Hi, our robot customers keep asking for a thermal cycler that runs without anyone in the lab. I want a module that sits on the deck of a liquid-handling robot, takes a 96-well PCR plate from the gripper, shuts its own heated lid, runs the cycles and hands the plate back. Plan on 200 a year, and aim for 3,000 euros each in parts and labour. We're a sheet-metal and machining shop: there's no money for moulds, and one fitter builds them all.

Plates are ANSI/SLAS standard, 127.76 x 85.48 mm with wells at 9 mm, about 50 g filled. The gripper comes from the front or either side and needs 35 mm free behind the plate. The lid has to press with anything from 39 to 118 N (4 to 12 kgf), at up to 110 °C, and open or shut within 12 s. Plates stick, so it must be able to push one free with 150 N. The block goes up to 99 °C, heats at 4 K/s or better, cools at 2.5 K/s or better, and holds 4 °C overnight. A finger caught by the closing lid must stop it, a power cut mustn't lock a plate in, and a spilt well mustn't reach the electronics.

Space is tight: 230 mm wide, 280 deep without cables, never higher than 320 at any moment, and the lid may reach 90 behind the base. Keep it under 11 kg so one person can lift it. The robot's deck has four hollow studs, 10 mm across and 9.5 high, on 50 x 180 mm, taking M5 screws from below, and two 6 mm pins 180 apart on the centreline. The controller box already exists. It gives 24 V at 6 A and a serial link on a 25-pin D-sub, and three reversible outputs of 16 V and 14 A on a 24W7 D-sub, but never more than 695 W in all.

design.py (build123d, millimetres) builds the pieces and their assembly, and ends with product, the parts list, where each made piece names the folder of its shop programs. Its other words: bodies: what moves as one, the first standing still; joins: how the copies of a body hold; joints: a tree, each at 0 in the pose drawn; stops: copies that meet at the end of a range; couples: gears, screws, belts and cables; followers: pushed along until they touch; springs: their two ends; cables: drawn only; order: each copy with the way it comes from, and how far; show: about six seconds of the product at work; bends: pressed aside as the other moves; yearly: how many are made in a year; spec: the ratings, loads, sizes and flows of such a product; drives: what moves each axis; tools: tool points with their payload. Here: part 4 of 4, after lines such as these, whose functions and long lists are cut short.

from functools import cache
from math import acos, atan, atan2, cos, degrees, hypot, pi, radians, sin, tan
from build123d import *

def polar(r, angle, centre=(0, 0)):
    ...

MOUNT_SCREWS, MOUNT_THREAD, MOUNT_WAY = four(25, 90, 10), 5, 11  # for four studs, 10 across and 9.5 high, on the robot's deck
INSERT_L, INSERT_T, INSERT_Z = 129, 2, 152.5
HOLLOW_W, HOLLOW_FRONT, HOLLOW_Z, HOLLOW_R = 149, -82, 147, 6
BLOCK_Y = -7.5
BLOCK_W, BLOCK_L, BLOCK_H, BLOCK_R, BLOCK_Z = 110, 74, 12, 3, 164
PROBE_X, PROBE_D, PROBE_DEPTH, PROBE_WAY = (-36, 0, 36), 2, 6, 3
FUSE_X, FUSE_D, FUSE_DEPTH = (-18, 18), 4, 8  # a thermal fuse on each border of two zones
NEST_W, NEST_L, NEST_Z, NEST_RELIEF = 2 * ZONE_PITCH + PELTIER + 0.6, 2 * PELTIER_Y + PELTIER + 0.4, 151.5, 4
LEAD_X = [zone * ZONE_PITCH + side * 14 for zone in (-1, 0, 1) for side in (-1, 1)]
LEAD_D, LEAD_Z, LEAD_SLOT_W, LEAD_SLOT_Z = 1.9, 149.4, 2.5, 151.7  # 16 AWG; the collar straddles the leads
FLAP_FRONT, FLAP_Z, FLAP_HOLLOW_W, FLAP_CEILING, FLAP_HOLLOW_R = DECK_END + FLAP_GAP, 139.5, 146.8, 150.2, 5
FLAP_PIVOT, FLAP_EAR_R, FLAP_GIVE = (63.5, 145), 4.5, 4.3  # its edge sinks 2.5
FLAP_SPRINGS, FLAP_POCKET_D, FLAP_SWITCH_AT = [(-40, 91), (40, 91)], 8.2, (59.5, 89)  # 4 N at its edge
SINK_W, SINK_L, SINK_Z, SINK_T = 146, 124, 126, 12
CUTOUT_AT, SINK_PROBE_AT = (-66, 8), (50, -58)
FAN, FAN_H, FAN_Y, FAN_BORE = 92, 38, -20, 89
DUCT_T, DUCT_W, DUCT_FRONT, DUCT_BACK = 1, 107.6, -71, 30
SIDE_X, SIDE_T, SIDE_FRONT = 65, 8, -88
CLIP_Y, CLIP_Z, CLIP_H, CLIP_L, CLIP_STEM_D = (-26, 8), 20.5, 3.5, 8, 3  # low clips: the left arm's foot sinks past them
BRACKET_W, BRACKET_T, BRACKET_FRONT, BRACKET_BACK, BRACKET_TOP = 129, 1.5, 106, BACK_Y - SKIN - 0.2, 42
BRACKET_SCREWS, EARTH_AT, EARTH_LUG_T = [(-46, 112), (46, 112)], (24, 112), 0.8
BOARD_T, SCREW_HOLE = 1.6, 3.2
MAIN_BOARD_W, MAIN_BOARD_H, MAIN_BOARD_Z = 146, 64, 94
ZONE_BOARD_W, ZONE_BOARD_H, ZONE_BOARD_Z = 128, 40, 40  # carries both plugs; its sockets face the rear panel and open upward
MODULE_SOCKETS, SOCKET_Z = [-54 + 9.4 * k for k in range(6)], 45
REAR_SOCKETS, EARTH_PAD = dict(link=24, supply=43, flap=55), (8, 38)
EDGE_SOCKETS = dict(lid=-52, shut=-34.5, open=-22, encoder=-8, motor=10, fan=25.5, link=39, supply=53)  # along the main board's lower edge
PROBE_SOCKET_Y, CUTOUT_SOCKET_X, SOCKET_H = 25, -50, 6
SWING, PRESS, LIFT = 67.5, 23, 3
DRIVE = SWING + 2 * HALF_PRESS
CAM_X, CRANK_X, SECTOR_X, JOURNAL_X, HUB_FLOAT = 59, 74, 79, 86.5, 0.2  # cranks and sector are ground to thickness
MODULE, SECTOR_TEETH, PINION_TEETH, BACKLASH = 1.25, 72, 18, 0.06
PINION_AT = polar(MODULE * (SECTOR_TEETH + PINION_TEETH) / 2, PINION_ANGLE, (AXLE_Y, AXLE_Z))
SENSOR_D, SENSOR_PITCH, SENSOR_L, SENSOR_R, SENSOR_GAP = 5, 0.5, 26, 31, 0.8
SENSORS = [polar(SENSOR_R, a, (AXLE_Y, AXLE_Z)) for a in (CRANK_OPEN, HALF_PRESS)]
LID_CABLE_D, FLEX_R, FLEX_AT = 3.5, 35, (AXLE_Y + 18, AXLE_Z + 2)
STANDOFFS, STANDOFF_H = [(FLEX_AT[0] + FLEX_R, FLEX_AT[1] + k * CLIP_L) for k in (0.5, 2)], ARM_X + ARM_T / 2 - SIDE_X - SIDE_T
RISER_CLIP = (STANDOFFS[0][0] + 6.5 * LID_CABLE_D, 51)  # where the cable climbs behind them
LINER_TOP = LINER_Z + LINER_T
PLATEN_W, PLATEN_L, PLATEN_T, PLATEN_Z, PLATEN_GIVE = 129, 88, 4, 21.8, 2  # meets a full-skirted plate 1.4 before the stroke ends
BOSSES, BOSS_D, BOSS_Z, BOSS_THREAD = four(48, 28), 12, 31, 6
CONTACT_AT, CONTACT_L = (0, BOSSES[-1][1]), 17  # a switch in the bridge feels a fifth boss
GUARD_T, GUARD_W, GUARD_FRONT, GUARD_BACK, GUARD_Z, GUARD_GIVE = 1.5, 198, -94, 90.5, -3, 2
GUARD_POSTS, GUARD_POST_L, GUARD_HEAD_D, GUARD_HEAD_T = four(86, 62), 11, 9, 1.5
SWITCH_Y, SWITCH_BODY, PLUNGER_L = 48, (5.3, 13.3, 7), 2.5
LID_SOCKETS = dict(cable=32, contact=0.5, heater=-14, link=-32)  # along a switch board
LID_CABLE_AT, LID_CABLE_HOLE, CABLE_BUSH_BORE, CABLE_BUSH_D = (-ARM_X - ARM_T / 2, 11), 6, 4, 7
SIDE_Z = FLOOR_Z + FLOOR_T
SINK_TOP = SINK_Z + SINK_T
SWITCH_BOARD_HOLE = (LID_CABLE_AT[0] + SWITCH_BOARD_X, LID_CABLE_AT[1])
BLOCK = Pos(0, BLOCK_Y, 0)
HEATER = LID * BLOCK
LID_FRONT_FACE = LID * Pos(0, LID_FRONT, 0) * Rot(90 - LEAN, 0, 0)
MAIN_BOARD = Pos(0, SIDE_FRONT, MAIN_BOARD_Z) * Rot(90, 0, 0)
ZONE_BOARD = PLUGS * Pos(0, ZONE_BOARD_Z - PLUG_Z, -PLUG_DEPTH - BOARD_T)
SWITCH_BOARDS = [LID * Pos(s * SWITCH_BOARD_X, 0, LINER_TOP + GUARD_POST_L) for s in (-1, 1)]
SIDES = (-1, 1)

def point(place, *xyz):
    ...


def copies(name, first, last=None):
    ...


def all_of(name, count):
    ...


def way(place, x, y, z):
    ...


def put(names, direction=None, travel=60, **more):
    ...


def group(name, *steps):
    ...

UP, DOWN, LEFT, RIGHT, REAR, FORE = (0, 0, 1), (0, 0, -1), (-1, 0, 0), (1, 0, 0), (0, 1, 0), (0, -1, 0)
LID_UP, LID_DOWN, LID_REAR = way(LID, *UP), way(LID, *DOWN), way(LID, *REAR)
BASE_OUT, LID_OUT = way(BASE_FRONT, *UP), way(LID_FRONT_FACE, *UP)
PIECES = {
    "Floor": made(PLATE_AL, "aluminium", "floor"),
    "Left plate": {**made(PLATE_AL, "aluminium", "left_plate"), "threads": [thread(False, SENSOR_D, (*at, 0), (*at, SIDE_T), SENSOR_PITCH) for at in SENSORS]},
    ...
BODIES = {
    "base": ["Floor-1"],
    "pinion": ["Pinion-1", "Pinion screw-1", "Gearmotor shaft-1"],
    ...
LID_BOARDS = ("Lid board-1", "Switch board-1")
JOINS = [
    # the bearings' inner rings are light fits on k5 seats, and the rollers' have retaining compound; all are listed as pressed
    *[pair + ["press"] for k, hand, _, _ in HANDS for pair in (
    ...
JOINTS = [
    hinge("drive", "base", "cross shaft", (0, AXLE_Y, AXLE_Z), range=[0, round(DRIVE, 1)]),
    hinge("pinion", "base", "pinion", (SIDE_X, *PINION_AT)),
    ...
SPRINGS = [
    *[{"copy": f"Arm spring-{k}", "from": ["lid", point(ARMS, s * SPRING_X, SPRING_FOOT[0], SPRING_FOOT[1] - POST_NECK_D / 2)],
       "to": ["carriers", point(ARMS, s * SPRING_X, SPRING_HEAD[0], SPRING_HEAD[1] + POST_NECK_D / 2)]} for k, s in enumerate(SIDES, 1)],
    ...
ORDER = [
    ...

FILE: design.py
    put("Flap stop-1", DOWN, 15), put("Flap screw-1", DOWN, 15),
    # the flap is held tipped while deck and insert pass its seal
    group("deck", put("Deck-1"), put(copies("Dowel", 9, 10), DOWN, 20)), put("@deck", UP, 40),
    put(copies("Deck screw", 1, 2), DOWN, 140), put(copies("Deck screw", 3, 4), DOWN, 12),
    group("insert", put("Deck insert-1"), put(all_of("Pin wiper", 4), DOWN, 10)), put("@insert", UP, 30),
    put("@tub", DOWN, 140), put(all_of("Shell screw", 4), DOWN, 20), put(all_of("Foot", 4), DOWN, 20), put("Release cap-1", RIGHT, 10),
    # the leads are plugged into the Peltier board through the open back
    group("back", put("Rear panel-1"), put("Exhaust duct-1", FORE, 30), put(all_of("Exhaust screw", 2), REAR, 20), put(all_of("Exhaust nut", 2), FORE, 20)),
    put("@back", REAR, 110), put(all_of("Rear screw", 6), REAR, 20),
    put(["Base panel-1", "Base strip-1", "Red base strip-1"], BASE_OUT, 20), put("Light pipe-1", BASE_OUT, 20),
    group("underside", put("Liner-1"), put("Cable bush-1", LID_UP, 20), put("Seal plate-1", LID_DOWN, 20), put(all_of("Seal plate screw", 4), LID_DOWN, 20), put("Lid seal-1", LID_DOWN, 20)),
    put(all_of("Arm shim", 2), LID_UP, 20), put("@underside", LID_UP, 30), put(all_of("Arm screw", 6), LID_UP, 20),
    group("guard", put("Safety frame-1"), put(all_of("Frame sole", 2), LID_DOWN, 30), put(all_of("Sole screw", 4), LID_UP, 20)),
    put("@guard", LID_UP, 30), put(all_of("Frame spring", 4), LID_UP, 20), put(all_of("Frame sleeve", 4), LID_UP, 20),
    *[step for k in (1, 2) for step in (
        group(f"switches {k}", put(LID_BOARDS[k - 1]), *[put([f"Safety switch-{n}", f"Switch plunger-{n}"], LID_DOWN, 20) for n in (2 * k - 1, 2 * k)]),
        put(f"@switches {k}", LID_UP, 20))],
    put(all_of("Frame screw", 4), LID_UP, 30), put("Heater surround-1", LID_UP, 30),
    group("heater", put("Heated plate-1"), put("Heater foil-1", LID_UP, 20), put("Insulation-1", LID_UP, 20), put(all_of("Platen sleeve", 4), LID_UP, 20),
          put(all_of("Platen spring", 4), LID_UP, 30), put("Bridge-1", LID_UP, 20), put(all_of("Washer", 8), LID_UP, 20), put(all_of("Platen screw", 4), LID_UP, 30),
          put(["Contact switch-1", "Contact plunger-1"], LID_UP, 30), put("Contact nut-1", LID_UP, 20)),
    put("@heater", LID_UP, 40), put(all_of("Bridge screw", 4), LID_UP, 40),
    put("@cover", LID_UP, 70), put(all_of("Cover front screw", 2), LID_DOWN, 20), put(all_of("Cover rear screw", 2), LID_REAR, 20),
    put("Lid lip-1", way(LID_FRONT_FACE, *FORE), 20), put(["Lid panel-1", "Lid strip-1", "Red lid strip-1"], LID_OUT, 20),
]


def on(body, place, *points):
    return [(body, Vector(point(place, *p))) for p in points]


def fixed(*points):
    return on("base", Pos(), *points)


def cable(d, finish, *runs):
    """From corner to corner, each rounded to three diameters."""
    corners = [corner for run in runs for corner in run]
    legs = [(b - a).normalized() for (_, a), (_, b) in zip(corners, corners[1:])]
    stations = [(*corners[0], legs[0])]
    for (body, at), before, after in zip(corners[1:], legs, legs[1:]):
        reach = 3 * d * tan(radians(before.get_angle(after) / 2))
        stations += [(body, at - before * reach, before), (body, at + after * reach, after)]
    return {"d": d, "finish": finish, "through": [[body, list(at), list(along)] for body, at, along in [*stations, (*corners[-1], legs[-1])]]}


def to_edge_socket(name, aside=0):
    x, y, z = point(MAIN_BOARD, EDGE_SOCKETS[name] + aside, -MAIN_BOARD_H / 2, BOARD_T + SOCKET_H / 2)
    return fixed((x, y, z - 24), (x, y, z + 6))


def to_top_socket(x):
    over, out = MAIN_BOARD_H / 2 + 3.5, BOARD_T + SOCKET_H + 5
    return on("base", MAIN_BOARD, (x, over, -4), (x, over, out), (x, PROBE_SOCKET_Y, out), (x, PROBE_SOCKET_Y, BOARD_T + 2))


def to_lid_socket(board, name, aside=0):
    y = LID_SOCKETS[name] + aside
    return on("lid", SWITCH_BOARDS[board], (0, y, LOOP_H), (0, y, BOARD_T + 2))


def to_rear_socket(x, over):
    y = point(ZONE_BOARD, 0, 0, BOARD_T + 4)[1]
    return fixed((x, y, over), (x, y, SOCKET_Z + 8))


def peltier_lead(k, row):
    """Out through the collar's foot, along the heat sink, down beside the exhaust duct, across, and through a drip loop to the module's socket; row -1 is the front."""
    x, zone = LEAD_X[k], k // 2
    side = zone - 1 or -row
    rank = sorted(LEAD_X, key=lambda other: -side * other).index(x)
    seat = rank if row < 0 else 5 - rank
    y, z = row * (53 + 2.2 * rank), WING_Z - 1 + 2.1 * (rank % 2)
    wing, drop_x, drop_y, low = side * (WING_X - 2.7 + 2.1 * (rank // 2)), side * (57 + 2.4 * (seat % 3)), 79 + 2.4 * (seat // 3), 68 + 2 * seat
    socket = MODULE_SOCKETS[2 * zone + (row > 0)] + (2 if k % 2 else -2)
    out = on("base", BLOCK, (x, row * (NEST_L / 2 - 0.3), LEAD_Z), (x, row * 43, LEAD_Z))
    if row < 0:
        out += on("base", BLOCK, (x, y, z), (wing, y, z), (wing, 47, z), (drop_x, 62, z))
    else:
        out += on("base", BLOCK, (x, y, z), (drop_x, 72, z))
    down, up = [(socket + aside, behind) for aside, behind in DRIP_LEGS]
    drip = fixed((*down, low), (*down, DRIP_Z), (*up, DRIP_Z), (*up, low))
    return cable(LEAD_D, POLES[k % 2], out, fixed((drop_x, drop_y, z), (drop_x, drop_y, low)), drip, to_rear_socket(socket, low))


def lid_cable():
    """Along the foot of the left plate, up behind the standoffs and down through them, round the free loop, and up the arm to the lid board."""
    (y, z), x, turn = STANDOFFS[1], -SIDE_X - SIDE_T - CLIP_H, 180 + SWING
    back, top = RISER_CLIP[0], z + CLIP_L / 2 + 3.5 * LID_CABLE_D
    below = cable(LID_CABLE_D, SHEATH, to_edge_socket("lid")[::-1], fixed((-60, -66, 38), (-80, -54, 38)), lane(x, -38, back, CLIP_Z),
                  fixed((x, back, top), (ARM_MID, y, top), (ARM_MID, y, FLEX_AT[1])))
    loop = [[body, [ARM_MID, *polar(FLEX_R, -k * turn / 3, FLEX_AT)], [0, *polar(1, -k * turn / 3 - 90)]] for k, body in ((1, "base"), (2, "carriers"))]
    above = cable(LID_CABLE_D, SHEATH, on("lid", Pos(), (ARM_MID, *polar(FLEX_R, -turn, FLEX_AT))), on("lid", SWITCH_BOARDS[0], (*SWITCH_BOARD_HOLE, LOOP_H)), to_lid_socket(0, "cable"))
    return {**below, "through": below["through"] + loop + above["through"]}


def lane(x, start, end, z):
    return fixed((x, start, z), (x, end, z))


LANE_Z, WING_X, WING_Z, LOOP_H = SIDE_Z + 1.9, SINK_W / 2 - 2, HOLLOW_Z - 2.5, 24
ARM_MID = LID_CABLE_AT[0]
DRIP_LEGS, DRIP_Z = [(-2, 110), (8.5, 115)], SOCKET_Z + 5  # between gearmotor and Peltier board: x from the socket, and y
SHEATH, RIBBON, WIRE = "black rubber", "grey rubber", "white rubber"
POLES = ("red rubber", SHEATH)
MOTOR_Y, MOTOR_Z = PINION_AT
SENSOR_TAILS = [(SENSOR_GAP + SENSOR_L - CRANK_X, y, z) for y, z in SENSORS]

# Rails, all from the controller, by the two plugs on the Peltier board:
#   24 V 6 A on the 25-pin plug, fused on the main board, which makes 5 V 0.5 A and a quiet 3.3 V from it; RS-485 on the same plug
#   three reversing zones of 16 V 14 A on the 24W7 plug, whose seventh contact earths the chassis; no mains reaches the module
# Loads:
#   stepper: TMC2226 on the main board, motor cable; brake, 0.2 A: MOSFET, same cable; it falls whenever the driver is off
#     0.36 A a phase: 3.6 N m running, and 6.1 N m or 125 N under the sinking lid at a stall; 1 A only while the shut sensor conducts, so any broken lead leaves 0.36
#   encoder, 5 V: counter inputs, encoder cable; limit sensors, 24 V: inputs behind diodes, their own leads
#   fan, 1.1 A: MOSFET, fan lead; lid heater, 2.5 A, behind its cut-out: MOSFET, lid cable and heater lead
#   block thermistors: dividers on the 3.3 V, which the ADS1115 reads too, their own leads
#   lid and sink thermistors: dividers at the processor's converter, on its own 5 V; the lid cable and a lead
#   safety loop: the flap's switch and the frame's four, closed and in series, enable the TMC2226; flap lead, link cable, lid cable and the lid boards' link;
#     broken, they stop it either way and always bar closing; only a break while closing allows opening, for 0.8 s
#   contact switch: processor input only, its own leads and the lid cable; 39 N lie 0.13 and 118 N 1.02 past first contact; a broken core reads as contact and ends the stroke
#   two block fuses and the sink cut-out, in series: break the controller's zone enable, through the main board and the link cable
#   Peltier modules, 7 A each: their own 16 AWG leads, and a 10 A socket each on the Peltier board
# At the main board the three six-core cables can't be swapped: the link ends in a JST PH 6, the motor cable in an XH 6, the lid cable in an XH 7 with an empty way.
CABLES = [
    *[cable(2, RIBBON, to_rear_socket(REAR_SOCKETS[name], 66)[::-1], fixed((x, 111.5, 66), (x, 111.5, 24), (x, 96, LANE_Z), (x, -75, LANE_Z)), to_edge_socket(name))
      for name, x in (("supply", 60), ("link", 53))],
    *[peltier_lead(k, row) for row in SIDES for k in range(len(LEAD_X))],
    *[cable(1, WIRE, fixed((FLAP_SWITCH_AT[0] + s, FLAP_SWITCH_AT[1], FLAP_Z - PLUNGER_L - CONTACT_L), (FLAP_SWITCH_AT[0] + s, FLAP_SWITCH_AT[1], 96), (FLAP_SWITCH_AT[0] + s, 110, 76)),
            to_rear_socket(REAR_SOCKETS["flap"] + s, 72)) for s in SIDES],
    *[cable(1, WIRE, fixed((x, BLOCK_Y, BLOCK_Z - BLOCK_H)), lane(x, BLOCK_Y, DUCT_FRONT - 5, SINK_Z - 2.5), to_top_socket(x)) for x in PROBE_X],
    *[cable(1, WIRE, fixed((x + s / 2, BLOCK_Y, BLOCK_Z - BLOCK_H)), lane(x + s / 2, BLOCK_Y, DUCT_FRONT - 5, SINK_Z - 2.5), to_top_socket(x + s / 2)) for x in FUSE_X for s in SIDES],
    cable(1, WIRE, on("base", BLOCK * Pos(*SINK_PROBE_AT, SINK_TOP), (0, 0, 0), (0, 0, 3.2), (0, -9, 3.2)), to_top_socket(SINK_PROBE_AT[0])),
    *[cable(1.2, WIRE, on("base", BLOCK * Pos(*CUTOUT_AT, SINK_TOP), (s, -13, 2.5), (s, -20, 2.5)), lane(0.6 * s - WING_X - 1, -36, -66, WING_Z), fixed((s - 54, -76, WING_Z - 4)),
            to_top_socket(CUTOUT_SOCKET_X + s)) for s in SIDES],
    cable(3.5, SHEATH, fixed((-19, MOTOR_Y - 8, MOTOR_Z + 23.5), (-19, 58, MOTOR_Z + 23.5), (-28, 58, LANE_Z)), lane(-51, 36, -75, LANE_Z),
          fixed((EDGE_SOCKETS["motor"], -78, LANE_Z + 2)), to_edge_socket("motor")),
    cable(3, SHEATH, fixed((-55, MOTOR_Y - 15, MOTOR_Z), (-55, 60, MOTOR_Z)), lane(-55, 60, -82, LANE_Z), fixed((EDGE_SOCKETS["encoder"], -84, LANE_Z + 2)), to_edge_socket("encoder")),
    cable(2.5, SHEATH, fixed(SENSOR_TAILS[0], (-37, *SENSORS[0]), (-37, SENSORS[0][0], 23)), lane(-57, 30, -74, 23), to_edge_socket("open")),
    cable(2.5, SHEATH, fixed(SENSOR_TAILS[1], (-36, *SENSORS[1]), (-41, 54, 74), (-45, 54, 29)), lane(-61, 30, -78, 29), to_edge_socket("shut")),
    *[cable(1.4, finish, lane(30 + s, FAN_Y - FAN / 2, -80, 22), to_edge_socket("fan", s)) for s, finish in zip(SIDES, POLES)],
    lid_cable(),
    *[cable(1.5, finish, on("heated plate", HEATER, (-6, y, PLATEN_Z + PLATEN_T + 4.5)), on("lid", HEATER, (-6, y, LINER_TOP + GUARD_POST_L + LOOP_H)), to_lid_socket(0, "heater", y))
      for y, finish in zip((3.75, 1.25, -1.25, -3.75), (*POLES, WIRE, WIRE))],
    *[cable(1, WIRE, on("lid", HEATER, (0, CONTACT_AT[1] + s, BOSS_Z + PLUNGER_L + CONTACT_L), (0, CONTACT_AT[1] + s, LINER_TOP + GUARD_POST_L + LOOP_H + 2)),
            to_lid_socket(0, "contact", s)) for s in SIDES],
    cable(1.6, "#9ab820 rubber", on("base", ZONE_BOARD, (-EARTH_PAD[0], EARTH_PAD[1] - ZONE_BOARD_Z, 0)),
          fixed((EARTH_PAD[0], EARTH_AT[1], EARTH_PAD[1]), *[(x, EARTH_AT[1], SIDE_Z + BRACKET_T + 2) for x in (EARTH_PAD[0], EARTH_AT[0] - 9)])),
    *[cable(1.2, WIRE, to_lid_socket(0, "link", s)[::-1], to_lid_socket(1, "link", s)) for s in SIDES],
]

product = {
    "name": "Automated thermal cycler, 96-well block module",
    "yearly": 200,
    "pieces": PIECES,
    "bodies": BODIES,
    "joins": JOINS,
    "joints": JOINTS,
    "stops": [{"joint": "lid swing", "at": SWING, "between": ["Right carrier-1", "Stop post-2"]},
              {"joint": "plate springs", "at": 0, "between": ["Washer-1", "Bridge-1"]},
              {"joint": "plate springs", "at": PLATEN_GIVE, "between": ["Platen sleeve-1", "Bridge-1"]},
              {"joint": "safety frame", "at": 0, "between": ["Safety frame-1", "Liner-1"]},
              {"joint": "safety frame", "at": GUARD_GIVE, "between": ["Safety frame-1", "Frame sleeve-1"]},
              {"joint": "flap", "at": 0, "between": ["Flap stop-1", "Shoulder plate-1"]},
              {"joint": "flap", "at": FLAP_GIVE, "between": ["Deck flap-1", "Shoulder plate-1"]}],
    "couples": [{"follows": "pinion", "drive": "drive", "ratio": -SECTOR_TEETH / PINION_TEETH, "between": ["Pinion-1", "Sector gear-1"]}],
    # Each crank lies between its roller and its dog, and the gates keep the arms raised, so the lid swings with the shaft.
    # Once the carriers lie on their posts, the cranks go on alone, and draw the arms straight down the gates; springs and jaws lift them again.
    "followers": [{"joint": "lid swing", "between": ["Dog-2", "Crank-2"], "toward": 1},
                  {"joint": "lid press", "between": ["Roller outer-2", "Crank-2"], "toward": -1},
                  {"joint": "rocker", "between": ["Roller outer-4", "Lift cam-2"], "toward": -1},
                  {"joint": "plate lift", "between": ["Lifter frame-1", "Rocker lever-2"], "toward": -1},
                  {"joint": "contact", "between": ["Contact plunger-1", "Heated plate-1"], "toward": -1},
                  {"joint": "flap switch", "between": ["Flap plunger-1", "Deck flap-1"], "toward": -1},
                  *[{"joint": f"switch {k}", "between": [f"Switch plunger-{k}", "Safety frame-1"], "toward": -1} for k in range(1, 5)]],
    "bends": [["Lid seal-1", "Deck insert-1"], ["Flap seal-1", "Deck insert-1"], ["Flap seal-1", "Deck-1"]],  # the deck squeezes the foam
    "springs": SPRINGS,
    # At 1 A of its 1.5 the stepper gives 0.12 N m at full speed and 0.2 N m at a creep, through 25:1 and 4:1 at 85 %; so a stall puts 395 N on the gearbox's shaft.
    # The full press, at a creep, asks (118 N + 25 of springs + 32 of seal) x 51 mm = 8.9 N m. At 0.36 A swing and plate lift ask 2 N m, and the springs 1 N m.
    "drives": [{"joint": "drive", "by": ["Gearmotor-1", "Gearmotor shaft-1"], "rated": 10, "peak": 16.7, "speed": 12, "brake": True}],
    "tools": [{"on": "Lift pin-1", "at": [0, BLOCK_Y, INSERT_Z], "payload_kg": 0.05}],
    "cables": CABLES,
    "order": ORDER,
    "show": [{"move": {"drive": SWING}, "seconds": 2}, {"move": {"drive": round(DRIVE, 1)}, "seconds": 1}, {"light": True, "seconds": 0.6},
             {"move": {"drive": SWING}, "seconds": 0.8}, {"move": {"drive": 0}, "seconds": 2}],
    "spec": {"grams": 9300,
             "size": [210, None, None], "mates": [["Floor-1", f"M{MOUNT_THREAD}"]],
             "work": [{"drive": "drive", "by": "motor", "out": "lid press", "travel": PRESS, "newtons": 118, "rated": 10000}],
             "volts": 24, "watts": 695,  # at full ramp; 590 W of it go to the Peltier zones on their own rails
             "hot": {"Heater foil-1": 110, "Sample block-1": 99},
             "loads": [{"on": "Heated plate-1", "newtons": 118, "way": LID_UP}, {"on": "Lifter frame-1", "newtons": 150, "way": list(DOWN)}]},
}
